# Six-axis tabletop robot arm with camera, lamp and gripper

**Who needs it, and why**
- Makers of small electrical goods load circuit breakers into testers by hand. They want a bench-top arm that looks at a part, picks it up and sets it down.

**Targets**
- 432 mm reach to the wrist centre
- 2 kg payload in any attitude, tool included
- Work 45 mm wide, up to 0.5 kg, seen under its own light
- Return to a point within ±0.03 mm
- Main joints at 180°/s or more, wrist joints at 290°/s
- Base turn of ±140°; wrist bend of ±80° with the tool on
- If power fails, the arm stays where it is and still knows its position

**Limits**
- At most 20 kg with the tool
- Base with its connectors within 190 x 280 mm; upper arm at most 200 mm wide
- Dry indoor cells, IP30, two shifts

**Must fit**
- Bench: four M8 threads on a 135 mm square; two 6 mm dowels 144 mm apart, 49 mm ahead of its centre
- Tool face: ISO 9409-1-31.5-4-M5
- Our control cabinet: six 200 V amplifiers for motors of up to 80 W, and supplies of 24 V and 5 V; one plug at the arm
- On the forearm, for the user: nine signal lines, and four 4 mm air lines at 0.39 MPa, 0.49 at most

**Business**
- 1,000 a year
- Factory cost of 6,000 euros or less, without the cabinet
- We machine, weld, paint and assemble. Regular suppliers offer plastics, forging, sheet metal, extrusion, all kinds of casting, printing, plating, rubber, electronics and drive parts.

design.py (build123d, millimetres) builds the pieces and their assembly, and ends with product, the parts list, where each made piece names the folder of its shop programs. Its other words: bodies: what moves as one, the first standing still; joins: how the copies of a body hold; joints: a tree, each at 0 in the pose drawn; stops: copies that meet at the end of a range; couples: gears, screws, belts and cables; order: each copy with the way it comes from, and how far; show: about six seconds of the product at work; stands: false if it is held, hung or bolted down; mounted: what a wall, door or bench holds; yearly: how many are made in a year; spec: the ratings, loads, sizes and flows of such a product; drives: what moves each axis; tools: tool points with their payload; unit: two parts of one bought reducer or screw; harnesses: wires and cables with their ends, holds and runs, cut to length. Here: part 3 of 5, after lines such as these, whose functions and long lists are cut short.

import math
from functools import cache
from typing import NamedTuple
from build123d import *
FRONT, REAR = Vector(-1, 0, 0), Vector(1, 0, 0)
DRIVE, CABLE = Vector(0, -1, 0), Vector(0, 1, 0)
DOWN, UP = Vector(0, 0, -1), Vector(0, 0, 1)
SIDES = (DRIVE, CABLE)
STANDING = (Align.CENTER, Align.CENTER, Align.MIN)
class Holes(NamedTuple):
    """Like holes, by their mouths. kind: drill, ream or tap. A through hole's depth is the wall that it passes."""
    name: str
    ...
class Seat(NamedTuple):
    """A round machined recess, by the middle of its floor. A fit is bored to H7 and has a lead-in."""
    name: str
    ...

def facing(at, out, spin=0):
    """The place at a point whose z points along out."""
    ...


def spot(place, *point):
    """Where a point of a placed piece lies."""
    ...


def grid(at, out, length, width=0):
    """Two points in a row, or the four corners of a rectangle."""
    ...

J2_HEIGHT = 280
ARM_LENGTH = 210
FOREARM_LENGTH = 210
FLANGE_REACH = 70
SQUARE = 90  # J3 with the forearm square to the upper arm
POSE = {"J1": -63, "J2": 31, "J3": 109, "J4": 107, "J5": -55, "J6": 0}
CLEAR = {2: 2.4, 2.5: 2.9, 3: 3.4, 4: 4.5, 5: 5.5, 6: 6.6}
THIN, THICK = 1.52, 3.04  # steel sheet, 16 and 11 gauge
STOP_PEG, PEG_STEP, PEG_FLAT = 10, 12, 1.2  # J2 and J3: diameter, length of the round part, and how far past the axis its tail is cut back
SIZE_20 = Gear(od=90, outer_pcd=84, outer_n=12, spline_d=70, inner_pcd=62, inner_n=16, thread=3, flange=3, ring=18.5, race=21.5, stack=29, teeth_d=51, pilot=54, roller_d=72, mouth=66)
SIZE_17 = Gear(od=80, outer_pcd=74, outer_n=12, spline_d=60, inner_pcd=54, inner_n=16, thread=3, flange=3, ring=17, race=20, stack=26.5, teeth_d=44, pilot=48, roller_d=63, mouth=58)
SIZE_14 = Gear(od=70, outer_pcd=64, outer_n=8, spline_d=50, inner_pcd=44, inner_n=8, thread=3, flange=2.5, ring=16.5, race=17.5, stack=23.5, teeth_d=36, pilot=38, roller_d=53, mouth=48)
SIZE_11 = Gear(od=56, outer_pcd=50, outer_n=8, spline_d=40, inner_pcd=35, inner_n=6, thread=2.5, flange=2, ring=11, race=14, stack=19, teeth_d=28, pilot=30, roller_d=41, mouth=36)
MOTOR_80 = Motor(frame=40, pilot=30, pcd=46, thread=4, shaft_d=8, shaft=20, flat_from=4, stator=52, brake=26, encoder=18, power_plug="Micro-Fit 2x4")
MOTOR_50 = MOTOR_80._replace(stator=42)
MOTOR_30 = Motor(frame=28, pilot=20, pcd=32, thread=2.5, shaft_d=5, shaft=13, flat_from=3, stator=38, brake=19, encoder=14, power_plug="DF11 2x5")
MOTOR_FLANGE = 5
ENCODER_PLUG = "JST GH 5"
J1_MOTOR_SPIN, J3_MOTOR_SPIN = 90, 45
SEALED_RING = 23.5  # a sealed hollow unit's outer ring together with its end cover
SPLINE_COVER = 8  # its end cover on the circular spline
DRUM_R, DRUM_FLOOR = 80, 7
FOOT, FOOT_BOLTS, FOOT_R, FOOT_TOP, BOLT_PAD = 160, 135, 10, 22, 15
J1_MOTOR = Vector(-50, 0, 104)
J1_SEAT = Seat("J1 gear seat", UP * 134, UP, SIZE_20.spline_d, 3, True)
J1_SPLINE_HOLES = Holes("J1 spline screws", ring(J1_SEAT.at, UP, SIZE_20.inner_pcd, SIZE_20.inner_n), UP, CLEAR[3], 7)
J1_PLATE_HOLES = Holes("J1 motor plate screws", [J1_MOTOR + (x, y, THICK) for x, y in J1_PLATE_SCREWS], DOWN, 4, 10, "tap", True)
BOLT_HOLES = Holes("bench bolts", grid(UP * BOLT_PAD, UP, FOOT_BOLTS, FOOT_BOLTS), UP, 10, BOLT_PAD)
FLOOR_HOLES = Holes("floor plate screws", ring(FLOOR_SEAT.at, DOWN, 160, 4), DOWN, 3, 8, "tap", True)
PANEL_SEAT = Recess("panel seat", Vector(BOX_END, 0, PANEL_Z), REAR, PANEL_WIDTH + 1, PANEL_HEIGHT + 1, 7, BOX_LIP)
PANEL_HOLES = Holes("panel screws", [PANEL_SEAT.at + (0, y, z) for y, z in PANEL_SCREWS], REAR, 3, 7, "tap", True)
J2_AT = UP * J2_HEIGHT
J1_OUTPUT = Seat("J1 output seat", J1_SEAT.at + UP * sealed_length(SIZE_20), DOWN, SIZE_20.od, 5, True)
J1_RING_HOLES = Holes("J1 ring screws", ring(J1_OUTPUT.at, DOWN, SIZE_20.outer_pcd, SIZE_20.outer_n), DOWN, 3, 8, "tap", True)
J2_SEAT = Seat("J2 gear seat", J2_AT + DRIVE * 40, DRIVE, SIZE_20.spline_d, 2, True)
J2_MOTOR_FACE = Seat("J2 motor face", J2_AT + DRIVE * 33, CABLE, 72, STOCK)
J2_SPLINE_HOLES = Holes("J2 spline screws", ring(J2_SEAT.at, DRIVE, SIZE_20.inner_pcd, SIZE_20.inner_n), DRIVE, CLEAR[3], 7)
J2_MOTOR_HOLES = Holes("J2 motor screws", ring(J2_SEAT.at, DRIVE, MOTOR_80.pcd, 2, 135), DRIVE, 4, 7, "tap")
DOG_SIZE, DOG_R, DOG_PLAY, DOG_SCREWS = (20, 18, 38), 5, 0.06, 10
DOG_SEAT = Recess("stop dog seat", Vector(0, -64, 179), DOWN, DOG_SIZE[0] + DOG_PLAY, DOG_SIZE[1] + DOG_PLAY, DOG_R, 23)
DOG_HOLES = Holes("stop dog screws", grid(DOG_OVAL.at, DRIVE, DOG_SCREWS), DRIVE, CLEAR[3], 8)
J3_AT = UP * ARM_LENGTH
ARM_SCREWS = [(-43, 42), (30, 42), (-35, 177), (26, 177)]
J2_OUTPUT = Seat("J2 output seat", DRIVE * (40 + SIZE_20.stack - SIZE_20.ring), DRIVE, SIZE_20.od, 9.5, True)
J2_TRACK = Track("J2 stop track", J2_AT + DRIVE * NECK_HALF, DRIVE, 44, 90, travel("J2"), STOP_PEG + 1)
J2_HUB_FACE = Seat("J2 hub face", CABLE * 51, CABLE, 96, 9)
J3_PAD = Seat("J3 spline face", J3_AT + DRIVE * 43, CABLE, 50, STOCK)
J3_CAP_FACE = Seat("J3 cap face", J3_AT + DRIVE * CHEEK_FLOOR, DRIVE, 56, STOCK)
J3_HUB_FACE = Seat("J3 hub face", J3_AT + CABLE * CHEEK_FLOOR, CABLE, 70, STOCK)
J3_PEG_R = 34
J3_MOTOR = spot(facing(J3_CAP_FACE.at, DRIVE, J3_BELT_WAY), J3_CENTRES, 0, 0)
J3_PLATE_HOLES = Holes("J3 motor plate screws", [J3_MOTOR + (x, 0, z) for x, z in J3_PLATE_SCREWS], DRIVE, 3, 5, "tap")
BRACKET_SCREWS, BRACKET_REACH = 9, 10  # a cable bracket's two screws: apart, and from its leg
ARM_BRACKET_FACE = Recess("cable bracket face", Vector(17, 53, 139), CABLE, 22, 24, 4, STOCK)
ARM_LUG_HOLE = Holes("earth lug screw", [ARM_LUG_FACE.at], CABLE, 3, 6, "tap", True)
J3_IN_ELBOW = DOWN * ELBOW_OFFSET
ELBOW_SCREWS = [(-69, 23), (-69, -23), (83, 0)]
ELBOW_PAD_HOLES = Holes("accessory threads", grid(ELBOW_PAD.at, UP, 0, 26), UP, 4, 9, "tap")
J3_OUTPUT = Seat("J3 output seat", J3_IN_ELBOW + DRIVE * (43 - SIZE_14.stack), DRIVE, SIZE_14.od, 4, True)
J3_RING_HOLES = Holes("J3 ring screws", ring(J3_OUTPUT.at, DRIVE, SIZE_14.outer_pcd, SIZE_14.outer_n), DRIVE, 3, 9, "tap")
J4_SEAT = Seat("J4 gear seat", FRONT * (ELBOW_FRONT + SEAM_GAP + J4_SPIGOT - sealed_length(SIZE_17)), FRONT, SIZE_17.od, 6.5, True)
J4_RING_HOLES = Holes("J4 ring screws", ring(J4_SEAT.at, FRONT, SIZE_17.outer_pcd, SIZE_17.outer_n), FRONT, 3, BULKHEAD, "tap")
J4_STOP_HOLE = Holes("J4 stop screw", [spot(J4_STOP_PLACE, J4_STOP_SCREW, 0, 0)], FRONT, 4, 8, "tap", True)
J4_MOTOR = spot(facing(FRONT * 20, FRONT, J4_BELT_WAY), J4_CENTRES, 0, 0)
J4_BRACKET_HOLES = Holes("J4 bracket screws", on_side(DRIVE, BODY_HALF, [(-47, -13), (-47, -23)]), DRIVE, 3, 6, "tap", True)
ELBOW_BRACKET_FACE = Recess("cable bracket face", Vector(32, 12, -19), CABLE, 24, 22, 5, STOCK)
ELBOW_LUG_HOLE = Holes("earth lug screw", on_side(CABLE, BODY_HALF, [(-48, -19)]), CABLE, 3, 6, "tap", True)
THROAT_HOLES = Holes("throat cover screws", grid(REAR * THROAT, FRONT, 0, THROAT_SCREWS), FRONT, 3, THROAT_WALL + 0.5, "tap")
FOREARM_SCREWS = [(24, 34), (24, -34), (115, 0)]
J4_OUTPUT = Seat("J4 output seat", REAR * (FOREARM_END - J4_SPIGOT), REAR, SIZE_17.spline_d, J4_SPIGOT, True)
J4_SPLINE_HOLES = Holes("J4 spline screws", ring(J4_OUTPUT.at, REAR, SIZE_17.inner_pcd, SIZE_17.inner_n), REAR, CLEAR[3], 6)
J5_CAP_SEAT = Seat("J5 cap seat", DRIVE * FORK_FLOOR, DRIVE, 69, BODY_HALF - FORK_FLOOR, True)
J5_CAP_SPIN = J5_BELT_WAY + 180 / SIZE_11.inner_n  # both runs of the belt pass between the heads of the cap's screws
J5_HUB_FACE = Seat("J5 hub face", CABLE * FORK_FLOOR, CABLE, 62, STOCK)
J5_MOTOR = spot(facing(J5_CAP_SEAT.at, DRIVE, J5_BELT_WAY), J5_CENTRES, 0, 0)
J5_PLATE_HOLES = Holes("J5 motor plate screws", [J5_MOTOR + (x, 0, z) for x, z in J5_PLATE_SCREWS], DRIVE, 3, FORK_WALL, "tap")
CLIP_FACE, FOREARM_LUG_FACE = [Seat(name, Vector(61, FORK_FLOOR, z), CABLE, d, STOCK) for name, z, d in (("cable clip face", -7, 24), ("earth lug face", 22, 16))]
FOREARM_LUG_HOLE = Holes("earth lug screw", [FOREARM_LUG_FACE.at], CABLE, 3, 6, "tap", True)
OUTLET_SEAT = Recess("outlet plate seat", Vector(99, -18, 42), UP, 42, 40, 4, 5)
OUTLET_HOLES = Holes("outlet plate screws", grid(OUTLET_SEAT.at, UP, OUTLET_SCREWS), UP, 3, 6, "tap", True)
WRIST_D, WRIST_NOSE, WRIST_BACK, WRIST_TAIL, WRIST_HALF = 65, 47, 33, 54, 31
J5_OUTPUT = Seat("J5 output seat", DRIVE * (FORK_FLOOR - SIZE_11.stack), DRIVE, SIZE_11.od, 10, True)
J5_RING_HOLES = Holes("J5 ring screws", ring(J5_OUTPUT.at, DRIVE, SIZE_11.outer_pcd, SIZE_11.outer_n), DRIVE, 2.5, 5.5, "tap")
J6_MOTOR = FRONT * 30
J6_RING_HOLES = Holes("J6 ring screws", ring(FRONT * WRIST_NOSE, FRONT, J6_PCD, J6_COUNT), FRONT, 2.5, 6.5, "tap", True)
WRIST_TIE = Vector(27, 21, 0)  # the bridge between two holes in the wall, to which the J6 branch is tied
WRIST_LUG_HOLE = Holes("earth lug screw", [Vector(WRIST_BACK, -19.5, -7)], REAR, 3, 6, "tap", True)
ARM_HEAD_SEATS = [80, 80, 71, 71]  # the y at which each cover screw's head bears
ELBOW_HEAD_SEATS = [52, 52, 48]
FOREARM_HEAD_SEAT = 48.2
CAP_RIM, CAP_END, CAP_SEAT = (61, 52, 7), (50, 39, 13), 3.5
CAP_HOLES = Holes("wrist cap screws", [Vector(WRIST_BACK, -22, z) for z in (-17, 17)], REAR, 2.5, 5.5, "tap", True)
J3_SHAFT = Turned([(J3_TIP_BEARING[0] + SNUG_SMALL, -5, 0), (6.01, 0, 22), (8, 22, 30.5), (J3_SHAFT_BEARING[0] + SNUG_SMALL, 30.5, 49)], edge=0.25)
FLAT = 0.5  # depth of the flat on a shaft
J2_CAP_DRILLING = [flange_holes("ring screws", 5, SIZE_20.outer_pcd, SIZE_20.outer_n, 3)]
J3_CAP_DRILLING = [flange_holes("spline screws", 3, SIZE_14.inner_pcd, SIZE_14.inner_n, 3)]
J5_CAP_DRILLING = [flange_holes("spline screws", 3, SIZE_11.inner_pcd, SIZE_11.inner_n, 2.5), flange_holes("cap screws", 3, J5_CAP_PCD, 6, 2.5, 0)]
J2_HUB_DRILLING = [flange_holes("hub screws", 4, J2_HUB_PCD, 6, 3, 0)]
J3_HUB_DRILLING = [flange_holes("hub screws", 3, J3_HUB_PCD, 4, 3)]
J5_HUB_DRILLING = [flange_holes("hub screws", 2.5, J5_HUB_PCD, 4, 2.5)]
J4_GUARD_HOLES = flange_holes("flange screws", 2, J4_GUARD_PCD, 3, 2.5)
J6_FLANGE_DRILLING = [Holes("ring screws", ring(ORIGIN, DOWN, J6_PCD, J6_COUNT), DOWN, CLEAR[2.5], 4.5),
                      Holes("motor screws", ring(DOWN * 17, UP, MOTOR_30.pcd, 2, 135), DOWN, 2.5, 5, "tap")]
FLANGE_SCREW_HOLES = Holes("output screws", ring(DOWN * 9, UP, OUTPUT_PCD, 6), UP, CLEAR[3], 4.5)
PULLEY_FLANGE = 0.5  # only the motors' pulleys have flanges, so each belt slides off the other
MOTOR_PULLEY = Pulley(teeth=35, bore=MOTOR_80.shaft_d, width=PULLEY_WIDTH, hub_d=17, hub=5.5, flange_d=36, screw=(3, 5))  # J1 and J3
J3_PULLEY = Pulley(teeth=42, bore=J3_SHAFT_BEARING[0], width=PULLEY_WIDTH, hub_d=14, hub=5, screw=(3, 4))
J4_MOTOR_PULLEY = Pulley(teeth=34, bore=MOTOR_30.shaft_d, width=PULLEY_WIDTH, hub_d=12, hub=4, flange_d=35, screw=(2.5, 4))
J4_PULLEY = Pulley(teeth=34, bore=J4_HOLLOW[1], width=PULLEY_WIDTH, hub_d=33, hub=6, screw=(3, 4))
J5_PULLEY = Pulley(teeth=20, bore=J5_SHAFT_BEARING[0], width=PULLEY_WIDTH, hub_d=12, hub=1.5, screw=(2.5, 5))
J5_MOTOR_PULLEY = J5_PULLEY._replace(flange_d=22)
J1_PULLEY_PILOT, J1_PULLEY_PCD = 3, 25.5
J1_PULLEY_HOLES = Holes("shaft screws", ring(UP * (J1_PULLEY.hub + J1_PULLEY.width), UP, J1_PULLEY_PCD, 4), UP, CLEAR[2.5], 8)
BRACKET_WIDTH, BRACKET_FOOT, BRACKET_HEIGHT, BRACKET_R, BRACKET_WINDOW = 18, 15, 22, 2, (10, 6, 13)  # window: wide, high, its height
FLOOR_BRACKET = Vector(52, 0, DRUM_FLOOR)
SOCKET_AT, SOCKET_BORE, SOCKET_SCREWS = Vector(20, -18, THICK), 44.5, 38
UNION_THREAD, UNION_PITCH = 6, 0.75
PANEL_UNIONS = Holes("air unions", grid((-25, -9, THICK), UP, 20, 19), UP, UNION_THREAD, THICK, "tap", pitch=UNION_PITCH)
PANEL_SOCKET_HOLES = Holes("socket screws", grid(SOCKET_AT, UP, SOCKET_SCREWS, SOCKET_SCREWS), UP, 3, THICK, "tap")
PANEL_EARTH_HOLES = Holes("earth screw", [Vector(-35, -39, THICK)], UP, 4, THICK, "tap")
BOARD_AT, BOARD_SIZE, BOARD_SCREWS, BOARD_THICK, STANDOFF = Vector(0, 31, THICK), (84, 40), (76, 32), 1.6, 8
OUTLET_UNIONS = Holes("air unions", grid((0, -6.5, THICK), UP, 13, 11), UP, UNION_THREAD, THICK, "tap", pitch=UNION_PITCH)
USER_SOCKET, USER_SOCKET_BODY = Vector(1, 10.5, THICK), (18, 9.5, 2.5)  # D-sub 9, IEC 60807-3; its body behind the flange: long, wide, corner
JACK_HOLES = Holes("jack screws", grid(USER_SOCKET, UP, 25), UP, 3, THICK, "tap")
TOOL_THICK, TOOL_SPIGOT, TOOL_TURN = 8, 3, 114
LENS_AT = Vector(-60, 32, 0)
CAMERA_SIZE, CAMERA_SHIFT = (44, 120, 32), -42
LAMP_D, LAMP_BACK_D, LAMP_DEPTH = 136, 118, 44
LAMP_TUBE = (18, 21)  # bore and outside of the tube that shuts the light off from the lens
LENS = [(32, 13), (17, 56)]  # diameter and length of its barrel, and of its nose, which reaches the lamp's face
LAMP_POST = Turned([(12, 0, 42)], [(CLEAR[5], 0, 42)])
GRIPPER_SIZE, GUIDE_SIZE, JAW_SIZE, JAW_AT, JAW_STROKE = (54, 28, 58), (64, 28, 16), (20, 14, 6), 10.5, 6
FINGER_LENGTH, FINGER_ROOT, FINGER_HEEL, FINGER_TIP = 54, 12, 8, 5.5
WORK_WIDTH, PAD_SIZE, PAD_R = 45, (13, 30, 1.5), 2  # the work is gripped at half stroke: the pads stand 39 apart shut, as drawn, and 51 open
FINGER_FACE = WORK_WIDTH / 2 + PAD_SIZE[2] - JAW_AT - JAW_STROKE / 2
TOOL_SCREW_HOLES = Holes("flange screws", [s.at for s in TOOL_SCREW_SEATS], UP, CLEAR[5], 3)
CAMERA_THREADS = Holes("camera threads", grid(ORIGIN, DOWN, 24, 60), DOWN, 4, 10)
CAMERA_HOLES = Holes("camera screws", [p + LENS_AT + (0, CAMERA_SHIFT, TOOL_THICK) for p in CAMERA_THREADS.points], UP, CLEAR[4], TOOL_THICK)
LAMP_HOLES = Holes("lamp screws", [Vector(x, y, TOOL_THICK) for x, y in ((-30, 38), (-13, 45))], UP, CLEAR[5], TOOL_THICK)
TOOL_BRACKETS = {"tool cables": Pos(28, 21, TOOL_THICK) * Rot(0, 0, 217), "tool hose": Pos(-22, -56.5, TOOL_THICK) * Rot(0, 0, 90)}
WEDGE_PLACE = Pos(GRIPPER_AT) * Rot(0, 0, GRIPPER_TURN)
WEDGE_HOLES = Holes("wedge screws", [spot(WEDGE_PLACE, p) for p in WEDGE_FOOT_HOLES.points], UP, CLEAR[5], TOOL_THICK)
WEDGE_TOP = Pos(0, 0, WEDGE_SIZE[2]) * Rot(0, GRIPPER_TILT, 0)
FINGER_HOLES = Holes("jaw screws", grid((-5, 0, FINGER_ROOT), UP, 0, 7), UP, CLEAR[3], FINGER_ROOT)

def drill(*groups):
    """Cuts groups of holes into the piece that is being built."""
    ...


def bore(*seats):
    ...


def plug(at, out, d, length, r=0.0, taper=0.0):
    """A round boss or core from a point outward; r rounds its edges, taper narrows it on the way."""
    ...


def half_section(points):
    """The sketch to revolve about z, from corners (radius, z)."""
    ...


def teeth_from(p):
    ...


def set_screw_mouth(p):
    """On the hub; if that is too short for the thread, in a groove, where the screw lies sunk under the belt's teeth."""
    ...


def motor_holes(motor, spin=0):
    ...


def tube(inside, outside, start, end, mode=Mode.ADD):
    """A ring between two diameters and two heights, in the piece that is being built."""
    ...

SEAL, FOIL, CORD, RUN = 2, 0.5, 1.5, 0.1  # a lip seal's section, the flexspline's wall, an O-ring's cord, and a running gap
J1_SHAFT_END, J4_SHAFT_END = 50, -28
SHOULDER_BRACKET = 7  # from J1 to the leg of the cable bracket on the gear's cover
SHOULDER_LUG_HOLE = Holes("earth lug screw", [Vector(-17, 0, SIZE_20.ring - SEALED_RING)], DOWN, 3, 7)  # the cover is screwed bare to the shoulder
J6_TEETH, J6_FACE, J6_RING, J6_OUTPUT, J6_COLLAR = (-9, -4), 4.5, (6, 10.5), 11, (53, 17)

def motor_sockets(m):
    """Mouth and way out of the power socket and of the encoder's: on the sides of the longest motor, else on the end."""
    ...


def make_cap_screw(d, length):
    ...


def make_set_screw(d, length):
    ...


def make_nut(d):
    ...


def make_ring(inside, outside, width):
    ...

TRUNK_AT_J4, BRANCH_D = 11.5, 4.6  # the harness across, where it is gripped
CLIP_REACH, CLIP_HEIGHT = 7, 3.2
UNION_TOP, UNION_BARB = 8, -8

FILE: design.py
def make_air_union():
    """Push-in outside, a barb inside."""
    with BuildPart() as union:
        with BuildSketch():
            RegularPolygon(4, 6, major_radius=False)
        extrude(amount=5)
        tube(0, 7.6, 5, UNION_TOP)
        tube(0, UNION_THREAD, -4, 0)
        tube(0, 4, UNION_BARB, -4)
        tube(0, 2, UNION_BARB, UNION_TOP, Mode.SUBTRACT)
        tube(0, 4, 1, UNION_TOP, Mode.SUBTRACT)
    return union.part


# The main socket is fitted from inside, so it comes off its panel with the wires on and the J1 belt passes over it.
# Its contacts stand in two fields, 200 V and low voltage, with 6 mm and a rib between them.
SOCKET_FLANGE, SOCKET_BACK, CONTACT_PITCH, FIELD = 3, -6, 3.6, 21
CONTACTS = [(CONTACT_PITCH * column, CONTACT_PITCH * row) for row in (-3, -2, -1, 1, 2, 3) for column in range(-3, 4)]
USER_FLANGE, USER_SOCKET_BACK = (30.8, 12.5, 0.8), -7


def make_main_socket():
    with BuildPart() as socket:
        with BuildSketch():
            RectangleRounded(46, 46, 4)
            with GridLocations(SOCKET_SCREWS, SOCKET_SCREWS, 2, 2):
                Circle(CLEAR[3] / 2, mode=Mode.SUBTRACT)
        extrude(amount=SOCKET_FLANGE)
        tube(0, 36, SOCKET_BACK, 14)
        tube(39, SOCKET_BORE - 0.5, SOCKET_FLANGE, 26)
        with Locations((0, 19, SOCKET_FLANGE)):  # key
            Box(3, 3, 21, align=STANDING)
        with Locations((0, 0, 14)):
            Box(32, 2, 7, align=STANDING)
            with Locations(*CONTACTS):
                Box(1, 1, 7, align=STANDING)
    return socket.part


def make_user_socket():
    with BuildPart() as socket:
        with BuildSketch():
            RectangleRounded(*USER_FLANGE[:2], 1)
            with Locations(*[p - USER_SOCKET for p in JACK_HOLES.points]):
                Circle(1.6, mode=Mode.SUBTRACT)
        extrude(amount=USER_FLANGE[2])
        with BuildSketch():
            RectangleRounded(*USER_SOCKET_BODY)
        extrude(amount=USER_SOCKET_BACK)
        with BuildSketch() as hood:
            Trapezoid(16.8, 7.9, 80)
            fillet(hood.vertices(), 2.4)
        extrude(amount=6.8)
        drill(Holes("", [Vector(1.37 * k, 1.42 if k % 2 else -1.42, 6.8) for k in range(-4, 5)], UP, 1.1, 5))
    return socket.part


def make_jack_screw():
    with BuildPart() as post:
        with BuildSketch():
            RegularPolygon(2.4, 6, major_radius=False, rotation=30)
        extrude(amount=5)
        tube(0, JACK_HOLES.d, -3.5, 0)
        tube(0, 2.8, 1, 5, Mode.SUBTRACT)
    return post.part


SADDLE_THICK, SADDLE_BAR = 3, Vector(0, -11, 6.5)


def make_tie_saddle():
    with BuildPart() as saddle:
        with BuildSketch():
            with Locations((0, SADDLE_BAR.Y / 2)):
                RectangleRounded(12, 22, 3)
            Circle(CLEAR[4] / 2, mode=Mode.SUBTRACT)
        extrude(amount=SADDLE_THICK)
        with Locations((0, SADDLE_BAR.Y, SADDLE_THICK)):
            Box(6, 9, SADDLE_BAR.Z - SADDLE_THICK, align=STANDING)
            Box(6, 5.2, 1.8, align=STANDING, mode=Mode.SUBTRACT)
    return saddle.part


CAMERA_SOCKET, LAMP_SOCKET = Vector(0, CAMERA_SIZE[1] / 2 + 6, CAMERA_SIZE[2] / 2), Vector(30, 40, -6)


def make_camera():
    """A ribbed smart camera, from the middle of its back, with its lens at one end."""
    with BuildPart() as camera:
        Box(*CAMERA_SIZE, align=STANDING)
        fillet(camera.edges().filter_by(Axis.Y), 3)
        with Locations(*[(x * CAMERA_SIZE[0] / 2, 0, z) for x in (-1, 1) for z in (9, 16, 23)]):
            Box(3, CAMERA_SIZE[1] - 12, 3, mode=Mode.SUBTRACT)
        for d, length in LENS:
            add(plug((0, -CAMERA_SHIFT, CAMERA_SIZE[2]), UP, d, length))
        add(plug(CAMERA_SOCKET, DRIVE, 10, 7))
        drill(CAMERA_THREADS)
    return camera.part


LAMP_BACK, LAMP_BOSS, LAMP_THREAD_DEPTH = 12, 4, 13
LAMP_THREADS = [Vector(p.X, p.Y, -LAMP_BOSS) - LENS_AT for p in LAMP_HOLES.points]
DIFFUSER_D, DIFFUSER_THICK, DIFFUSER_AT, LAMP_MOUTH = 123, 3, 39.5, 119


def make_lamp():
    with BuildPart() as lamp:
        revolve(half_section([(LAMP_TUBE[0] / 2, 0), (LAMP_BACK_D / 2, 0), (LAMP_D / 2, 14), (LAMP_D / 2 - 3, LAMP_DEPTH), (LAMP_MOUTH / 2, LAMP_DEPTH),
                              (LAMP_MOUTH / 2, LAMP_BACK), (LAMP_TUBE[0] / 2, LAMP_BACK)]))
        fillet(lamp.edges().filter_by(GeomType.CIRCLE).filter_by(lambda e: e.radius > DIFFUSER_D / 2 + 1), 2.5)
        tube(0, DIFFUSER_D, DIFFUSER_AT, DIFFUSER_AT + DIFFUSER_THICK, Mode.SUBTRACT)  # the diffuser lies under the rim's lip
        tube(*LAMP_TUBE, LAMP_BACK, DIFFUSER_AT + DIFFUSER_THICK)
        add(plug(LAMP_SOCKET, UP, 10, 7))
        for p in LAMP_THREADS:
            add(plug(p, UP, 12, LAMP_BOSS + 1))
        drill(Holes("", LAMP_THREADS, DOWN, 5, LAMP_THREAD_DEPTH))
    return lamp.part


def make_diffuser():
    return make_ring(LAMP_TUBE[1], DIFFUSER_D, DIFFUSER_THICK)


GUIDE_TOP = GRIPPER_SIZE[2] + GUIDE_SIZE[2]
GRIPPER_PORTS = [Vector(GRIPPER_SIZE[0] / 2 + 10, 0, z) for z in (14, 40)]
GRIPPER_SCREWS = [Vector(0, y, 12) for y in (-8, 8)]
RACK_AT, RACK_SIZE, PINION_D, PINION_PIN = GUIDE_TOP - 7.5, (JAW_AT + JAW_STROKE + 3, 2, 3), 4, (3, 9)


def jaw_guide(length, play, mode):
    """The T that slides in the gripper's guide."""
    for width, start, height in ((8, -5, 5), (16, -10, 5)):
        with Locations((0, 0, start - play)):
            Box(length, width + 2 * play, height + 2 * play, align=STANDING, mode=mode)


def make_gripper():
    with BuildPart() as body:
        Box(*GRIPPER_SIZE, align=STANDING)
        with Locations((0, 0, GRIPPER_SIZE[2])):
            Box(*GUIDE_SIZE, align=STANDING)
        chamfer(body.edges().filter_by(Axis.Z), 2)
        with Locations(*[(x * (JAW_AT + JAW_STROKE / 2), 0, GUIDE_TOP) for x in (-1, 1)]):
            jaw_guide(12 + JAW_STROKE + RUN, 0.04, Mode.SUBTRACT)
        with Locations((0, 0, RACK_AT)):  # the racks' way, and the pinion's bearing
            Box(2 * (JAW_AT + JAW_STROKE), 8.4, RACK_SIZE[2] + 0.2, mode=Mode.SUBTRACT)
            Cylinder(PINION_PIN[0] / 2, PINION_PIN[1] + 1, mode=Mode.SUBTRACT)
        for port in GRIPPER_PORTS:
            add(plug(port, FRONT, 9, 11))
        drill(Holes("", GRIPPER_PORTS, REAR, 4, 8), Holes("", GRIPPER_SCREWS, UP, CLEAR[4], 12), Holes("", grid((0, 14, 48), CABLE, 34), CABLE, 6, 28))
        bore(*[Seat("", p, UP, 7.6, GUIDE_TOP) for p in GRIPPER_SCREWS])
    return body.part


def make_gripper_pinion():
    with BuildPart() as pinion:
        Cylinder(PINION_D / 2, RACK_SIZE[2])
        Cylinder(PINION_PIN[0] / 2 - 0.02, PINION_PIN[1])
    return pinion.part


JAW_TOP = JAW_SIZE[2] + RUN
JAW_THREADS = [Vector(p.X, p.Y, JAW_TOP) for p in FINGER_HOLES.points]


def make_jaw():
    with BuildPart() as jaw:
        jaw_guide(12, 0, Mode.ADD)
        Box(12, 8, 1, align=STANDING)
        with Locations((0, PINION_D / 2 + RUN, RACK_AT - GUIDE_TOP)):  # its rack
            Box(*RACK_SIZE, align=(Align.MAX, Align.MIN, Align.CENTER))
        with Locations((0, -PINION_D / 2, RACK_AT - GUIDE_TOP)):  # the other jaw's rack runs through here
            Box(*[size + 2 * RUN for size in RACK_SIZE], align=(Align.CENTER, Align.MAX, Align.CENTER), mode=Mode.SUBTRACT)
        with Locations((0, 0, RUN)):
            Box(*JAW_SIZE, align=STANDING)
        drill(Holes("", JAW_THREADS, UP, 3, 5.4))
    return jaw.part


# ================================================================ Where everything stands
BOLT_LENGTH, BOLT_WASHER = 30, (8.4, 16, 1.6)
BENCH = Pos(0, 0, BOLT_LENGTH - BOLT_WASHER[2] - BOLT_PAD)  # the bench's face; the tips of the bolts in it are on z = 0
BASE_AT = BENCH * Rot(0, 0, -POSE["J1"])
SHOULDER_AT = BENCH
ARM_AT = SHOULDER_AT * Pos(J2_AT) * Rot(0, -POSE["J2"], 0)
ELBOW_AT = ARM_AT * Pos(J3_AT) * Rot(0, SQUARE - POSE["J3"], 0) * Pos(-J3_IN_ELBOW)
FOREARM_AT = ELBOW_AT * Rot(POSE["J4"], 0, 0) * Pos(FRONT * FOREARM_LENGTH)
WRIST_AT = FOREARM_AT * Rot(0, -POSE["J5"], 0)
FLANGE_AT = WRIST_AT * facing(FRONT * FLANGE_REACH, FRONT, POSE["J6"] - 90)
TOOL_AT = FLANGE_AT * Rot(0, 0, -TOOL_TURN)
FLIP = Rot(180, 0, 0)


def lift(z):
    return Pos(0, 0, z)


def way(place, direction=UP):
    """Where a direction of a placed piece points."""
    return spot(place, direction) - place.position


def on(link, feature):
    return link * facing(feature.at, feature.out)


# Each hat-type gear: its spline half, and its ring half
J1_GEAR = facing(J1_SEAT.at + UP * (SIZE_20.stack + SPLINE_COVER), DOWN)
J1_SPLINE, J1_RING = BASE_AT * J1_GEAR, SHOULDER_AT * J1_GEAR
J2_SPLINE, J2_RING = on(SHOULDER_AT, J2_SEAT) * lift(SIZE_20.stack) * FLIP, on(ARM_AT, J2_OUTPUT) * lift(SIZE_20.ring) * FLIP
J3_SPLINE, J3_RING = on(ARM_AT, J3_PAD) * lift(SIZE_14.stack) * FLIP, on(ELBOW_AT, J3_OUTPUT)
J4_SPLINE, J4_RING = on(FOREARM_AT, J4_OUTPUT) * lift(SIZE_17.stack + SPLINE_COVER) * FLIP, on(ELBOW_AT, J4_SEAT) * lift(SEALED_RING - SIZE_17.ring)
J5_SPLINE, J5_RING = on(FOREARM_AT, J5_CAP_SEAT) * Rot(0, 0, J5_CAP_SPIN) * lift(-SIZE_11.stack), on(WRIST_AT, J5_OUTPUT)
J6_SPLINE, J6_CUP = WRIST_AT * facing(FRONT * WRIST_NOSE, FRONT), FLANGE_AT * lift(WRIST_NOSE - FLANGE_REACH)

MOTOR_AT = {"J1": BASE_AT * facing(J1_MOTOR, UP), "J2": SHOULDER_AT * facing(J2_MOTOR_FACE.at, DRIVE), "J3": ARM_AT * facing(J3_MOTOR, DRIVE),
            "J4": ELBOW_AT * facing(J4_MOTOR, FRONT), "J5": FOREARM_AT * facing(J5_MOTOR, DRIVE), "J6": WRIST_AT * facing(J6_MOTOR, FRONT)}
CASE_AT = {**MOTOR_AT, "J1": MOTOR_AT["J1"] * Rot(0, 0, J1_MOTOR_SPIN), "J3": MOTOR_AT["J3"] * Rot(0, 0, J3_MOTOR_SPIN)}
MOTORS = {"J1": (MOTOR_80, "80W-1"), "J2": (MOTOR_80, "80W-2"), "J3": (MOTOR_50, "50W-1"), "J4": (MOTOR_30, "30W-1"), "J5": (MOTOR_30, "30W-2"), "J6": (MOTOR_30, "30W-3")}
PULLEY_OFF = {"J1": 3, "J3": 20.5, "J4": 4, "J5": 3}  # from a motor's face to the end of its pulley's hub; the J3 hubs face outward
PULLEY_AT = {**{f"{j} rotor": MOTOR_AT[j] * lift(off) * (FLIP if j == "J3" else Pos()) for j, off in PULLEY_OFF.items()},
             "J1 wave": J1_SPLINE * lift(J1_SHAFT_END - J1_PULLEY_PILOT), "J3 wave": J3_SPLINE * lift(J3_SHAFT.outside[-1][2]) * FLIP,
             "J4 wave": J4_RING * lift(J4_SHAFT_END + J4_PULLEY.hub + J4_PULLEY.width) * FLIP,
             "J5 wave": J5_SPLINE * lift(SIZE_11.stack + PULLEY_OFF["J5"] + PULLEY_FLANGE)}
J3_CAP_AT, J5_CAP_AT = on(ARM_AT, J3_CAP_FACE), J5_SPLINE * lift(SIZE_11.stack)
J2_HUB_AT, J3_HUB_AT, J5_HUB_AT = on(ARM_AT, J2_HUB_FACE), on(ARM_AT, J3_HUB_FACE), on(FOREARM_AT, J5_HUB_FACE)
J4_GUARD_AT = J4_SPLINE * lift(SIZE_17.stack + SPLINE_COVER)
BUSH_AT = J4_GUARD_AT * lift(J4_GUARD_HOLES.depth)
PANEL_AT, OUTLET_AT, FLOOR_AT = on(BASE_AT, PANEL_SEAT), on(FOREARM_AT, OUTLET_SEAT), BASE_AT * lift(DRUM_FLOOR - THIN)
MAIN_SOCKET_AT = PANEL_AT * Pos(SOCKET_AT) * lift(-THICK - SOCKET_FLANGE)
USER_SOCKET_AT = OUTLET_AT * Pos(USER_SOCKET)
PEGS_AT = [ARM_AT * facing(over.at + UP * r, over.out, 90 * over.out.Y) * lift(-PEG_STEP - RUN) for over, r in ((J2_OUTPUT, J2_TRACK.r), (J3_HUB_FACE, J3_PEG_R))]
BOARD_PLACE = PANEL_AT * Pos(BOARD_AT) * FLIP * lift(STANDOFF)
DOG_AT = SHOULDER_AT * Pos(DOG_SEAT.at) * lift(-DOG_SIZE[2])
BRACKET_AT = {"base": BASE_AT * Pos(FLOOR_BRACKET) * Rot(0, 0, 90), "shoulder": SHOULDER_AT * Pos(J1_OUTPUT.at + REAR * SHOULDER_BRACKET),
              "upper arm": on(ARM_AT, ARM_BRACKET_FACE) * Pos(2 - BRACKET_REACH, 0, 0), "elbow": on(ELBOW_AT, ELBOW_BRACKET_FACE) * Pos(2 - BRACKET_REACH, 0, 0),
              **{name: TOOL_AT * place for name, place in TOOL_BRACKETS.items()}}
CLIP_AT = on(FOREARM_AT, CLIP_FACE) * Rot(0, 0, 180)
SADDLE_AT = ELBOW_AT * Pos(ELBOW_PAD_HOLES.points[0])
CAMERA_AT = TOOL_AT * Pos(LENS_AT + (0, CAMERA_SHIFT, TOOL_THICK))
LAMP_AT = TOOL_AT * Pos(LENS_AT) * lift(TOOL_THICK + LAMP_POST.outside[0][2] + LAMP_BOSS)
WEDGE_AT = TOOL_AT * WEDGE_PLACE
HAND_AT = WEDGE_AT * WEDGE_TOP
JAWS_AT = [HAND_AT * Rot(0, 0, turn) * Pos(JAW_AT, 0, GUIDE_TOP) for turn in (0, 180)]
PADS_AT = [place * facing((FINGER_FACE, 0, JAW_TOP + FINGER_LENGTH - PAD_R - PAD_SIZE[1] / 2), FRONT) for place in JAWS_AT]
J2_LOCK_AT, J6_LOCK_AT = MOTOR_AT["J2"] * lift(MOTOR_80.shaft), MOTOR_AT["J6"] * lift(MOTOR_30.shaft)
J2_WASHER, J6_WASHER, EARTH_WASHER, LUG_WASHER = (4.3, 9, 0.8), (2.7, 6, 0.5), (4.3, 8, 0.5), (3.2, 6, 0.4)


def at_holes(place, holes, over=0.0):
    """Places over the mouths of holes, as for screws whose heads bear that far out."""
    return [place * facing(p, holes.out) * lift(over) for p in holes.points]


def behind(place, holes):
    """Places at the far ends of through holes."""
    return [p * FLIP for p in at_holes(place, holes, -holes.depth)]


def on_cover(place, screws, seats):
    return [place * facing(Vector(x, 0, z) + out * y, out) for out in SIDES for (x, z), y in zip(screws, seats)]


def on_bracket(body):
    return [BRACKET_AT[body] * Pos(p) for p in grid((BRACKET_REACH, 0, THIN), UP, 0, BRACKET_SCREWS)]


def belt_place(joint, p):
    """Midway across the gear's pulley, with x toward the motor."""
    middle = PULLEY_AT[joint + " wave"] * lift(teeth_from(p) + p.width / 2)
    motor = spot(middle.inverse(), MOTOR_AT[joint].position)
    return middle * Rot(0, 0, math.degrees(math.atan2(motor.Y, motor.X)))


class Screws(NamedTuple):
    body: str
    d: float
    length: float
    places: list
    standard: str = "ISO4762"
    nut: float = 0  # what lies between head and nut, if it has one


def set_screw(body, p):
    return Screws(body, *p.screw, [PULLEY_AT[body] * facing((p.bore / 2 - FLAT + p.screw[1], 0, set_screw_mouth(p).Z), REAR)], "ISO4026")

# The earth screw is threaded through the panel: the site's earth goes under its nut, outside, and the motors' under its head; no room is drawn for the lugs
EARTHS_AT = at_holes(PANEL_AT, PANEL_EARTH_HOLES) + behind(PANEL_AT, PANEL_EARTH_HOLES)
# Each moving link has a screw of its own, on a bare face, for its earth lug.
LUGS_AT = {body: at_holes(place, hole)[0] for body, place, hole in (
    ("shoulder", J1_RING, SHOULDER_LUG_HOLE), ("upper arm", ARM_AT, ARM_LUG_HOLE), ("elbow", ELBOW_AT, ELBOW_LUG_HOLE),
    ("forearm", FOREARM_AT, FOREARM_LUG_HOLE), ("wrist", WRIST_AT, WRIST_LUG_HOLE))}
# All screws but the earth screws and those in covers are set with thread locker, which also seals those that open into a grease chamber.
SCREWS = {
    "Bench bolt": Screws("base", 8, BOLT_LENGTH, at_holes(BASE_AT, BOLT_HOLES, BOLT_WASHER[2])),
    "Floor plate screw": Screws("base", 3, 8, at_holes(BASE_AT, FLOOR_HOLES, THIN)),
    "Base bracket screw": Screws("base", 3, 6, [place * lift(-2 * THIN) * FLIP for place in on_bracket("base")], nut=2 * THIN),
    "Panel screw": Screws("base", 3, 8, at_holes(BASE_AT, PANEL_HOLES, THICK)),
    "Socket screw": Screws("base", 3, 6, [place * lift(SOCKET_FLANGE) for place in behind(PANEL_AT, PANEL_SOCKET_HOLES)]),
    "Earth screw": Screws("base", 4, 10, [EARTHS_AT[1] * lift(EARTH_WASHER[2])], nut=THICK + 2 * EARTH_WASHER[2]),
    "Board screw": Screws("base", 3, 6, [BOARD_PLACE * Pos(p) for p in grid(UP * BOARD_THICK, UP, *BOARD_SCREWS)]),
    "J1 spline screw": Screws("base", 3, 30, behind(BASE_AT, J1_SPLINE_HOLES)),
    "J1 motor screw": Screws("base", 4, 12, [p * FLIP for p in at_holes(CASE_AT["J1"], motor_holes(MOTOR_80), -THICK - MOTOR_FLANGE)], nut=THICK + MOTOR_FLANGE),
    "J1 plate screw": Screws("base", 4, 10, at_holes(BASE_AT, J1_PLATE_HOLES, THICK)),
    "J1 pulley screw": Screws("J1 wave", 2.5, 12, at_holes(PULLEY_AT["J1 wave"], J1_PULLEY_HOLES)),
    "J1 ring screw": Screws("shoulder", 3, 30, at_holes(SHOULDER_AT, J1_RING_HOLES, SEALED_RING)),
    "Stop dog screw": Screws("shoulder", 3, 16, at_holes(SHOULDER_AT, DOG_HOLES)),
    "Shoulder bracket screw": Screws("shoulder", 3, 6, on_bracket("shoulder")),
    "J2 spline screw": Screws("shoulder", 3, 20, behind(SHOULDER_AT, J2_SPLINE_HOLES)),
    "J2 motor screw": Screws("shoulder", 4, 12, [p * lift(MOTOR_FLANGE) for p in behind(SHOULDER_AT, J2_MOTOR_HOLES)]),
    "J2 lock screw": Screws("J2 rotor", 4, 8, [J2_LOCK_AT * lift(J2_WASHER[2])]),
    "J2 ring screw": Screws("upper arm", 3, 30, at_holes(J2_RING * FLIP, J2_CAP_DRILLING[0])),
    "J2 hub screw": Screws("upper arm", 3, 10, at_holes(J2_HUB_AT, J2_HUB_DRILLING[0])),
    "J3 spline screw": Screws("upper arm", 3, 20, at_holes(J3_CAP_AT, J3_CAP_DRILLING[0])),
    "J3 hub screw": Screws("upper arm", 3, 8, at_holes(J3_HUB_AT, J3_HUB_DRILLING[0])),
    "J3 motor screw": Screws("upper arm", 4, 12, [p * FLIP for p in at_holes(CASE_AT["J3"], motor_holes(MOTOR_50), -THICK - MOTOR_FLANGE)], nut=THICK + MOTOR_FLANGE),
    "J3 plate screw": Screws("upper arm", 3, 8, at_holes(ARM_AT, J3_PLATE_HOLES, THICK)),
    "Arm bracket screw": Screws("upper arm", 3, 6, on_bracket("upper arm")),
    "Arm cover screw": Screws("upper arm", 3, 25, on_cover(ARM_AT, ARM_SCREWS[:2], ARM_HEAD_SEATS[:2])),
    "Arm cover top screw": Screws("upper arm", 3, 16, on_cover(ARM_AT, ARM_SCREWS[2:], ARM_HEAD_SEATS[2:])),
    "J3 ring screw": Screws("elbow", 3, 25, at_holes(ELBOW_AT, J3_RING_HOLES, SIZE_14.ring)),
    "J4 ring screw": Screws("elbow", 3, 30, at_holes(ELBOW_AT, J4_RING_HOLES, SEALED_RING)),
    "J4 motor screw": Screws("elbow", 2.5, 12, [p * FLIP for p in at_holes(MOTOR_AT["J4"], motor_holes(MOTOR_30), -THICK - MOTOR_FLANGE)], nut=THICK + MOTOR_FLANGE),
    "J4 stop screw": Screws("elbow", 4, 10, at_holes(ELBOW_AT, J4_STOP_HOLE, THICK)),
    "J4 plate screw": Screws("elbow", 3, 8, at_holes(ELBOW_AT, J4_BRACKET_HOLES, THICK)),
    "Elbow bracket screw": Screws("elbow", 3, 6, on_bracket("elbow")),
    "Elbow cover screw": Screws("elbow", 3, 12, on_cover(ELBOW_AT, ELBOW_SCREWS[:2], ELBOW_HEAD_SEATS[:2])),
    "Elbow cover tail screw": Screws("elbow", 3, 8, on_cover(ELBOW_AT, ELBOW_SCREWS[2:], ELBOW_HEAD_SEATS[2:])),
    "Saddle screw": Screws("elbow", 4, 8, [SADDLE_AT * lift(SADDLE_THICK)]),
    "J4 spline screw": Screws("forearm", 3, 30, behind(FOREARM_AT, J4_SPLINE_HOLES)),
    "J4 guard screw": Screws("forearm", 2.5, 6, at_holes(J4_GUARD_AT, J4_GUARD_HOLES)),
    "Throat cover screw": Screws("forearm", 3, 6, at_holes(FOREARM_AT, THROAT_HOLES, THIN)),
    "J5 spline screw": Screws("forearm", 2.5, 12, at_holes(J5_CAP_AT, J5_CAP_DRILLING[0])),
    "J5 cap screw": Screws("forearm", 2.5, 8, at_holes(J5_CAP_AT, J5_CAP_DRILLING[1])),
    "J5 hub screw": Screws("forearm", 2.5, 8, at_holes(J5_HUB_AT, J5_HUB_DRILLING[0])),
    "J5 motor screw": Screws("forearm", 2.5, 8, [p * FLIP for p in at_holes(MOTOR_AT["J5"], motor_holes(MOTOR_30), -THICK - MOTOR_FLANGE)]),
    "J5 plate screw": Screws("forearm", 3, 8, at_holes(FOREARM_AT, J5_PLATE_HOLES, THICK)),
    "Outlet screw": Screws("forearm", 3, 8, at_holes(FOREARM_AT, OUTLET_HOLES, THICK)),
    "Clip screw": Screws("forearm", 3, 6, [CLIP_AT * lift(1.6)]),
    "Forearm cover screw": Screws("forearm", 3, 8, on_cover(FOREARM_AT, FOREARM_SCREWS, [FOREARM_HEAD_SEAT] * 3)),
    "J5 ring screw": Screws("wrist", 2.5, 16, at_holes(WRIST_AT, J5_RING_HOLES, SIZE_11.ring)),
    "J6 motor screw": Screws("wrist", 2.5, 10, at_holes(J6_SPLINE, J6_FLANGE_DRILLING[1], MOTOR_FLANGE)),
    "J6 ring screw": Screws("wrist", 2.5, 16, at_holes(WRIST_AT, J6_RING_HOLES, J6_RING[1])),
    "Wrist cap screw": Screws("wrist", 2.5, 8, at_holes(WRIST_AT, CAP_HOLES, CAP_SEAT)),
    "J6 lock screw": Screws("J6 rotor", 2.5, 6, [J6_LOCK_AT * lift(J6_WASHER[2])]),
    "Flange screw": Screws("flange", 3, 10, at_holes(FLANGE_AT, FLANGE_SCREW_HOLES)),
    "Tool screw": Screws("flange", 5, 10, at_holes(TOOL_AT, TOOL_SCREW_HOLES)),
    "Tool bracket screw": Screws("flange", 3, 6, on_bracket("tool cables") + on_bracket("tool hose")),
    "Camera screw": Screws("flange", 4, 16, behind(TOOL_AT, CAMERA_HOLES)),
    "Lamp screw": Screws("flange", 5, 60, behind(TOOL_AT, LAMP_HOLES)),
    "Wedge screw": Screws("flange", 5, 16, behind(TOOL_AT, WEDGE_HOLES)),
    "Gripper screw": Screws("flange", 4, 20, [HAND_AT * Pos(p) for p in GRIPPER_SCREWS]),
    "Right finger screw": Screws("right jaw", 3, 16, at_holes(JAWS_AT[0] * lift(JAW_TOP), FINGER_HOLES)),
    "Left finger screw": Screws("left jaw", 3, 16, at_holes(JAWS_AT[1] * lift(JAW_TOP), FINGER_HOLES)),
    "J1 motor set screw": set_screw("J1 rotor", MOTOR_PULLEY),
    "J3 motor set screw": set_screw("J3 rotor", MOTOR_PULLEY),
    "J4 motor set screw": set_screw("J4 rotor", J4_MOTOR_PULLEY),
    "J5 motor set screw": set_screw("J5 rotor", J5_MOTOR_PULLEY),
    "J3 gear set screw": set_screw("J3 wave", J3_PULLEY),
    "J4 gear set screw": set_screw("J4 wave", J4_PULLEY),
    "J5 gear set screw": set_screw("J5 wave", J5_PULLEY),
    **{f"{body.capitalize()} earth screw": Screws(body, 3, 5, [place * lift(LUG_WASHER[2])]) for body, place in LUGS_AT.items()},
}
NUTS = {name.replace("screw", "nut"): s._replace(places=[place * lift(-s.nut) * FLIP for place in s.places]) for name, s in SCREWS.items() if s.nut}
FASTENERS = {**SCREWS, **NUTS}


def fitted(name):
    s = FASTENERS[name]
    piece = make_nut(s.d) if name in NUTS else make_set_screw(s.d, s.length) if s.standard == "ISO4026" else make_cap_screw(s.d, s.length)
    return [place * piece for place in s.places]


# ================================================================ Wiring
# Rails, all from the controller's cabinet through the main socket; its stop button cuts the amplifiers and the brake supply:
#   U V W 1 to 6   200 V from six amplifiers; 0.9 A (2.7 peak) to J1 and J2 and 0.6 A (1.8) to J3, in plugs of 5 A; 0.4 A (1.2) to J4, J5 and J6, in plugs of 2 A
#   PE             0.75 mm2 from the earth screw to a lug on each link and to each motor; 0.06 ohm at the wrist
#   BK1 to 6, BK-  24 V, 0.22 A, from six outputs, so that each spring brake is released by itself
#   5V 0V          5.2 V at the socket and 5.0 V at J6, 0.6 A, to the encoders
#   SD+ SD- SCR    the encoders' serial bus, one screened twisted pair; its screen is earthed in the cabinet, and the J6 encoder ends it with 120 ohm
#   BAT            3.4 V, 0.3 mA, from the battery board to the encoders
#   IO 1 to 9      the user's lines, 24 V, 0.3 A each, and four air lines, 0.39 MPa, to the outlet on the forearm
# Shared nets branch at a tap of sleeved crimp splices for each motor, so every contact holds one wire. All wires are fine-stranded PTFE for 600 V,
# and lie loose in a greased braid across each joint; the ties are ETFE. In a power plug, empty ways part the brake's pins from the phases.
# Along the outside, the lamp takes 24 V, 0.35 A; the camera takes 24 V, 0.25 A, is triggered by an output of the controller and answers on its RS-422 port.
# The gripper's 5/2 valve stands in the cabinet: air line 1 shuts the jaws and line 2 opens them; lines 3 and 4 are spare.
PHASE_WIRES = {"J1": ("AWG24", 0.9), "J2": ("AWG24", 0.9), "J3": ("AWG26", 0.6), "J4": ("AWG28", 0.4), "J5": ("AWG28", 0.4), "J6": ("AWG28", 0.4)}
PHASES = {"U": "red", "V": "white", "W": "black"}
BRAKE_AMPS, ENCODER_AMPS = 0.22, 0.1
BRAKE_PINS = {MOTOR_80.power_plug: (7, 8), MOTOR_30.power_plug: (9, 10)}
ENCODER_PINS = ["5V", "0V", "SD+", "SD-", "BAT"]
# net: size from tap to tap, colour, amps for each motor
SHARED = {"PE": ("0.75 mm2", "green-yellow", 0), "BK-": ("AWG26", "brown", BRAKE_AMPS), "5V": ("AWG26", "red", ENCODER_AMPS), "0V": ("AWG26", "black", ENCODER_AMPS), "BAT": ("AWG30", "orange", 0)}
BUS = {"SD+": "pink", "SD-": "violet", "SCR": "screen"}
BUS_CABLE = {"kind": "2x0.08 screened twisted pair PTFE robot cable", "d": 2.2}
TAP_PINS = [*SHARED, *BUS]
USER_LINES = [f"IO{k}" for k in range(1, 10)]
MAIN_PINS = {**{net: k for k, net in enumerate([phase + j[1] for j in MOTORS for phase in PHASES] + ["PE"], 1)},
             **{net: k for k, net in enumerate([f"BK{j[1]}" for j in MOTORS] + ["BK-", *USER_LINES, "5V", "0V", *BUS], FIELD + 1)}}


def end(copy, by, place, at, out, **more):
    return {"on": copy, "by": by, "at": spot(place, at), "out": way(place, out), **more}


def motor_ends(j, **more):
    """The crimped contacts are threaded bare, and snap into their housings afterwards."""
    m, size = MOTORS[j]
    plugs = (("power", "Brake" if m == MOTOR_80 else "Encoder", m.power_plug), ("encoder", "Encoder", ENCODER_PLUG))
    return {f"{j} {name}": end(f"{part} {size}", by, CASE_AT[j], at, out, row=way(CASE_AT[j], CABLE), fitted_in_place=True, **more)
            for (name, part, by), (at, out) in zip(plugs, motor_sockets(m))}


def tap(body, place, at, along):
    return {"by": "splice", "body": body, "at": spot(place, at), "along": way(place, Vector(along).normalized())}


def lug(body, place, out):
    screw = f"{body.capitalize()} earth screw-1"
    return {"on": screw, "by": "ring M3", "at": spot(LUGS_AT[body], UP * LUG_WASHER[2]), "out": way(place, out), "row": way(LUGS_AT[body]), "after": screw}


def tie(name, along, bundle=12.4, aside=0, **more):
    """Round the top bar of a bracket's window, or round a side bar if the bundle runs up its leg."""
    place, height = BRACKET_AT[name], BRACKET_WINDOW[2] + 6 * (along != UP)
    return {"tie": f"Cable bracket-{list(BRACKET_AT).index(name) + 1}", "at": spot(place, -bundle / 2 - 0.2, aside, height), "along": way(place, along), **more}


def led(place, *points):
    return [spot(place, p) for p in points]


def braided(*via):
    return {"via": list(via), "cover": "braid"}


def twisted(*via):
    return {"via": list(via), "cover": "twisted"}


def wire(net, start, finish, size, colour, amps=0.0):
    return [net, start, finish, f"{size} PTFE flex 600 V {colour}", round(amps, 2)]


def pin(name, net):
    """A net's pin in the main socket, in a tap or in an encoder's plug."""
    return MAIN_PINS[net] if name == "main" else (TAP_PINS if "tap" in name else ENCODER_PINS).index(net) + 1


def arm_wires():
    def at(name, net):
        return f"{name}.{pin(name, net)}"

    wires = [wire(net, at("main", net), f"user.{k}", "AWG28", "grey", 0.3) for k, net in enumerate(USER_LINES, 1)]
    wires += [wire("PE", "earth.1", at("J1 tap", "PE"), *SHARED["PE"]), wire("0V", "battery.2", at("J1 tap", "0V"), "AWG28", "black")]
    for k, (j, (m, _)) in enumerate(MOTORS.items()):
        before, here, (size, amps), (release, common) = STATIONS[k], STATIONS[k + 1], PHASE_WIRES[j], BRAKE_PINS[m.power_plug]
        wires += [wire(phase + j[1], at("main", phase + j[1]), f"{j} power.{n}", size, colour, amps) for n, (phase, colour) in enumerate(PHASES.items(), 1)]
        wires += [wire(net, "battery.1" if (net, before) == ("BAT", "main") else at(before, net), at(here, net), gauge, colour, each * (len(MOTORS) - k))
                  for net, (gauge, colour, each) in SHARED.items()]
        wires += [wire("PE", at(here, "PE"), f"{j} power.4", "AWG22", "green-yellow"),
                  wire(f"BK{j[1]}", at("main", f"BK{j[1]}"), f"{j} power.{release}", "AWG30", "yellow", BRAKE_AMPS),
                  wire("BK-", at(here, "BK-"), f"{j} power.{common}", "AWG30", "brown", BRAKE_AMPS)]
        wires += [wire(net, at(here, net), at(f"{j} encoder", net), "AWG30", *(SHARED[net][1:] if net in SHARED else [BUS[net]])) for net in ENCODER_PINS]
    return wires + [wire("PE", at(here, "PE"), f"{body} lug.1", "AWG20", "green-yellow") for body, here in zip(LUGS_AT, STATIONS[2:])]


STATIONS = ["main"] + [f"{j} tap" for j in MOTORS]
UNIONS_AT = at_holes(PANEL_AT, PANEL_UNIONS) + at_holes(OUTLET_AT, OUTLET_UNIONS)
# The harness is made on the bench with its main socket soldered on and each joint sleeved. It is tied to the J1 gear before that goes under the shoulder,
# and threaded on through each joint as the arm is built. Its loop in the box lets the panel come 100 mm off, to change the cells.
ARM_HARNESS = {
    "name": "Arm", "after": "Shoulder bracket screw-1",
    "ends": {
        "main": end("Main socket-1", "solder", MAIN_SOCKET_AT, UP * SOCKET_BACK, DOWN, pins={str(k): spot(MAIN_SOCKET_AT, *CONTACTS[k - 1], SOCKET_BACK) for k in MAIN_PINS.values()}),
        "user": end("Outlet plate-1", "D-sub 9", USER_SOCKET_AT, UP * USER_SOCKET_BACK, DOWN, drawn="User socket-1", fitted_in_place=True),
        "battery": {"board": "Battery board-1", "ref": "J1"},
        "earth": end("Earth screw-1", "ring M4", EARTHS_AT[1], UP * EARTH_WASHER[2], REAR, row=way(EARTHS_AT[1])),
        **{f"air {k + 1}": end(f"Air union-{k + 1}", "fitting", place, UP * UNION_BARB, DOWN) for k, place in enumerate(UNIONS_AT)},
        **motor_ends("J1", after="J1 plate screw-1"), **motor_ends("J2"), **motor_ends("J3", after="J3 plate screw-1"),
        **motor_ends("J4", after="J4 plate screw-1"), **motor_ends("J5", after="J5 plate screw-1"), **motor_ends("J6", after="J6 ring screw-1"),
        "J1 tap": tap("base", BASE_AT, (14, 8, 28), (-1, 0.4, 0)), "J2 tap": tap("shoulder", SHOULDER_AT, (0, -11, 224), UP),
        "J3 tap": tap("upper arm", ARM_AT, (-24, 68, 140), DOWN), "J4 tap": tap("elbow", ELBOW_AT, (38, 16, 4), (1, -0.6, 0)),
        "J5 tap": tap("forearm", FOREARM_AT, (98, 22, 4), CABLE), "J6 tap": tap("wrist", WRIST_AT, (39.9, 18, 0), (1, -0.1, 0)),
        "shoulder lug": lug("shoulder", SHOULDER_AT, DRIVE), "upper arm lug": lug("upper arm", ARM_AT, DOWN), "elbow lug": lug("elbow", ELBOW_AT, REAR),
        "forearm lug": lug("forearm", FOREARM_AT, REAR), "wrist lug": lug("wrist", WRIST_AT, UP),
    },
    "holds": {
        "box": {"at": spot(BASE_AT, 82, 10, 62), "along": way(BASE_AT, Vector(-1, 0.6, 0).normalized())},
        "base": tie("base", CABLE, after="Floor plate screw-1"), "shoulder": tie("shoulder", UP),
        "upper arm": tie("upper arm", DRIVE, after="Arm bracket screw-1"), "elbow": tie("elbow", DRIVE, after="J3 hub screw-1"),
        "bush": {"by": "Cable bush-1", "at": spot(BUSH_AT, 0, 0, -2.5), "along": way(BUSH_AT), "after": "Cable bush-1"},
        "clip": {"by": "Cable clip-1", "at": spot(CLIP_AT, 0, CLIP_REACH, CLIP_HEIGHT), "along": way(FOREARM_AT, FRONT), "after": "Cable clip-1"},
        "wrist": {"tie": "Wrist-1", "at": spot(WRIST_AT, WRIST_TIE + DRIVE * (BRANCH_D / 2 + 0.2)), "along": way(WRIST_AT, REAR), "after": "J6 ring screw-1"},
    },
    "runs": [
        *[[name, length, "box"] for name, length in (("main", 52), ("battery", 75), ("earth", 80), ("air 1", 75), ("air 2", 80), ("air 3", 62), ("air 4", 64))],
        braided("box", 180, *led(BASE_AT, (58, 30, 56), (70, 42, 32), (100, 24, 26), (88, -5, 25)), "base"),
        ["base", 43, "J1 tap"],
        ["J1 tap", 95, *led(BASE_AT, (-36, 46, 42)), "J1 power"],
        twisted("J1 tap", 100, *led(BASE_AT, (-14, -8, 40), (-38, -26, 48)), "J1 encoder"),
        braided("base", 320, *led(BASE_AT, (10, -12, 24), (-10, -40, 28), (18, -58, 40), (42, -32, 55), (18, -6, 72), (0, 0, 104), (0, 0, 150)), "shoulder"),
        ["shoulder", 39, "J2 tap"],
        ["J2 tap", 80, *led(SHOULDER_AT, (-10, -16, 232), (-17, -22, 200)), "shoulder lug"],
        ["J2 tap", 125, *led(SHOULDER_AT, (24, -12, 254), (41, 8, 272)), "J2 power"],
        twisted("J2 tap", 125, *led(SHOULDER_AT, (-22, -14, 254), (-32, 4, 274), (-23, 26, J2_HEIGHT)), "J2 encoder"),
        braided("shoulder", 310, *led(SHOULDER_AT, (0, 6, 232), (0, 28, 253), (0, 56, 254), (-3, 74, 276)), *led(ARM_AT, (0, 74, 50), (3, 72, 105)), "upper arm"),
        ["upper arm", 50, *led(ARM_AT, (-10, 70, 156)), "J3 tap"],
        ["J3 tap", 42, *led(ARM_AT, (-25, 62, 128)), "upper arm lug"],
        ["J3 tap", 60, *led(ARM_AT, (-16, 58, 108)), "J3 power"],
        twisted("J3 tap", 60, *led(ARM_AT, (-14, 58, 112)), "J3 encoder"),
        braided("upper arm", 185, *led(ARM_AT, (1, 68, 192), (0, 45, ARM_LENGTH)), *led(ELBOW_AT, (2, 14, -70), (14, 22, -44)), "elbow"),
        ["elbow", 39, "J4 tap"],
        ["J4 tap", 135, *led(ELBOW_AT, (52, 24, -8), (36, 46, -12), (0, 47, -19)), "elbow lug"],
        ["J4 tap", 90, *led(ELBOW_AT, (68, -14, 0), (72, -32, 8)), "J4 power"],
        twisted("J4 tap", 75, *led(ELBOW_AT, (60, -8, -4), (66, -22, 8)), "J4 encoder"),
        braided("elbow", 315, *led(ELBOW_AT, (30, 33, 12), (62, 32, 18), (82, 10, 14), (62, -8, 8), (20, -1, 1), (-15, 0, 0), (-55, 0, 0)), "bush"),
        *[["bush", length, *led(FOREARM_AT, (92, -4, 4), (82, -16, 14)), name] for name, length in (("air 5", 83), ("air 6", 78))],
        *[["bush", length, *led(FOREARM_AT, (98, -11, 3)), name] for name, length in (("air 7", 74), ("air 8", 66))],
        ["bush", 65, "user"],
        ["bush", 36, "J5 tap"],
        ["J5 tap", 52, *led(FOREARM_AT, (92, 41, 18)), "forearm lug"],
        ["J5 tap", 55, *led(FOREARM_AT, (88, 45, -8)), "J5 power"],
        twisted("J5 tap", 50, *led(FOREARM_AT, (97, 44, -8)), "J5 encoder"),
        ["bush", 92, *led(FOREARM_AT, (92, 10, 8), (80, 42, 3)), "clip"],
        braided("clip", 112, *led(FOREARM_AT, (16, 49, 0), (0, 36, 0)), *led(WRIST_AT, (6, 18, 0)), "wrist"),
        ["wrist", 13, "J6 tap"],
        ["J6 tap", 60, *led(WRIST_AT, (46, 8, 12), (44, -12, 11)), "wrist lug"],
        ["J6 tap", 37, *led(WRIST_AT, (48, 10, -7), (50, 0, -5)), "J6 power"],
        twisted("J6 tap", 23, *led(WRIST_AT, (49, 12, 0)), "J6 encoder"),
    ],
    "wires": arm_wires(),
    "cables": [*[{**BUS_CABLE, "from": a, "to": b, "cores": [[net, str(pin(a, net)), str(pin(b, net)), colour] for net, colour in BUS.items()]} for a, b in zip(STATIONS, STATIONS[1:])],
               *[{"kind": "PU hose 4x2.5", "d": 4, "from": f"air {k}", "to": f"air {k + 4}"} for k in range(1, 5)]],
}


def hose_ends(union, port):
    return {"outlet": end(f"Air union-{union}", "fitting", UNIONS_AT[union - 1], UP * UNION_TOP, UP), "gripper": end("Gripper-1", "fitting", HAND_AT, port, REAR)}


GRIPPER_HOSE = {"kind": "blue PU hose 4x2.5", "d": 4, "from": "outlet", "to": "gripper"}
# The camera's cable carries its supply, its trigger and ready lines, and the two pairs of its RS-422 port.
CAMERA_CORES = {"24V": ("brown", 0.25), "24V return": ("blue", 0.25), "TRIGGER": ("white", 0.01), "READY": ("red", 0.01),
                "TX+": ("green", 0.02), "TX-": ("yellow", 0.02), "RX+": ("grey", 0.02), "RX-": ("pink", 0.02)}
# It goes on to the cabinet, as the lamp's does; both are drawn only as far as the bench
TOOL_HARNESS = {
    "name": "Tool",
    "ends": {"cabinet": {"by": "open", "at": spot(BENCH, 0, 170, 40), "out": [-0.48, 0.6, 0.64]}, **hose_ends(5, GRIPPER_PORTS[0]),
             "camera": end("Camera-1", "M8 8", CAMERA_AT, CAMERA_SOCKET, CABLE, exit=way(TOOL_AT, REAR)), "lamp": end("Lamp-1", "lead", LAMP_AT, LAMP_SOCKET, DOWN)},
    "holds": {"saddle": {"tie": "Tie saddle-1", "at": spot(SADDLE_AT, SADDLE_BAR + UP * 4.4), "along": way(SADDLE_AT, DRIVE)},
              "plate": tie("tool cables", UP)},
    "runs": [["cabinet", 965, *led(BENCH, (-70, 290, 70), (-200, 380, 120), (-245, 300, 310), (-250, 110, 475)), "saddle"],
             ["saddle", 740, *led(BENCH, (-241, -64, 484), (-222, -72, 443), (-185, -70, 411), (-180, -30, 345), (-218, 125, 292), (-252, 122, 250), (-255, 35, 280)), "plate"],  # slack for J4 and J6 at their ends together
             ["outlet", 490, *led(BENCH, (-180, -62, 398), (-150, -25, 400), (-112, 0, 350), (-135, 10, 305), (-235, 20, 295)), "plate"],
             ["plate", 205, *led(TOOL_AT, (37, 32, 50), (38, 62, 62), (20, 82, 34)), "camera"],
             ["plate", 150, *led(TOOL_AT, (24, 48, 44), (4, 70, 20), (-22, 72, 14)), "lamp"],
             ["plate", 100, *led(TOOL_AT, (50, 32, 46), (76, 14, 40)), "gripper"]],
    "cables": [{"kind": "8x0.08 screened twisted pair robot cable", "d": 4.4, "from": "cabinet", "to": "camera",
                "cores": [[net, str(k), str(k), *core] for k, (net, core) in enumerate(CAMERA_CORES.items(), 1)]},
               {"kind": "2x0.25 robot cable", "d": 4, "from": "cabinet", "to": "lamp", "amps": 0.35}, GRIPPER_HOSE],
}
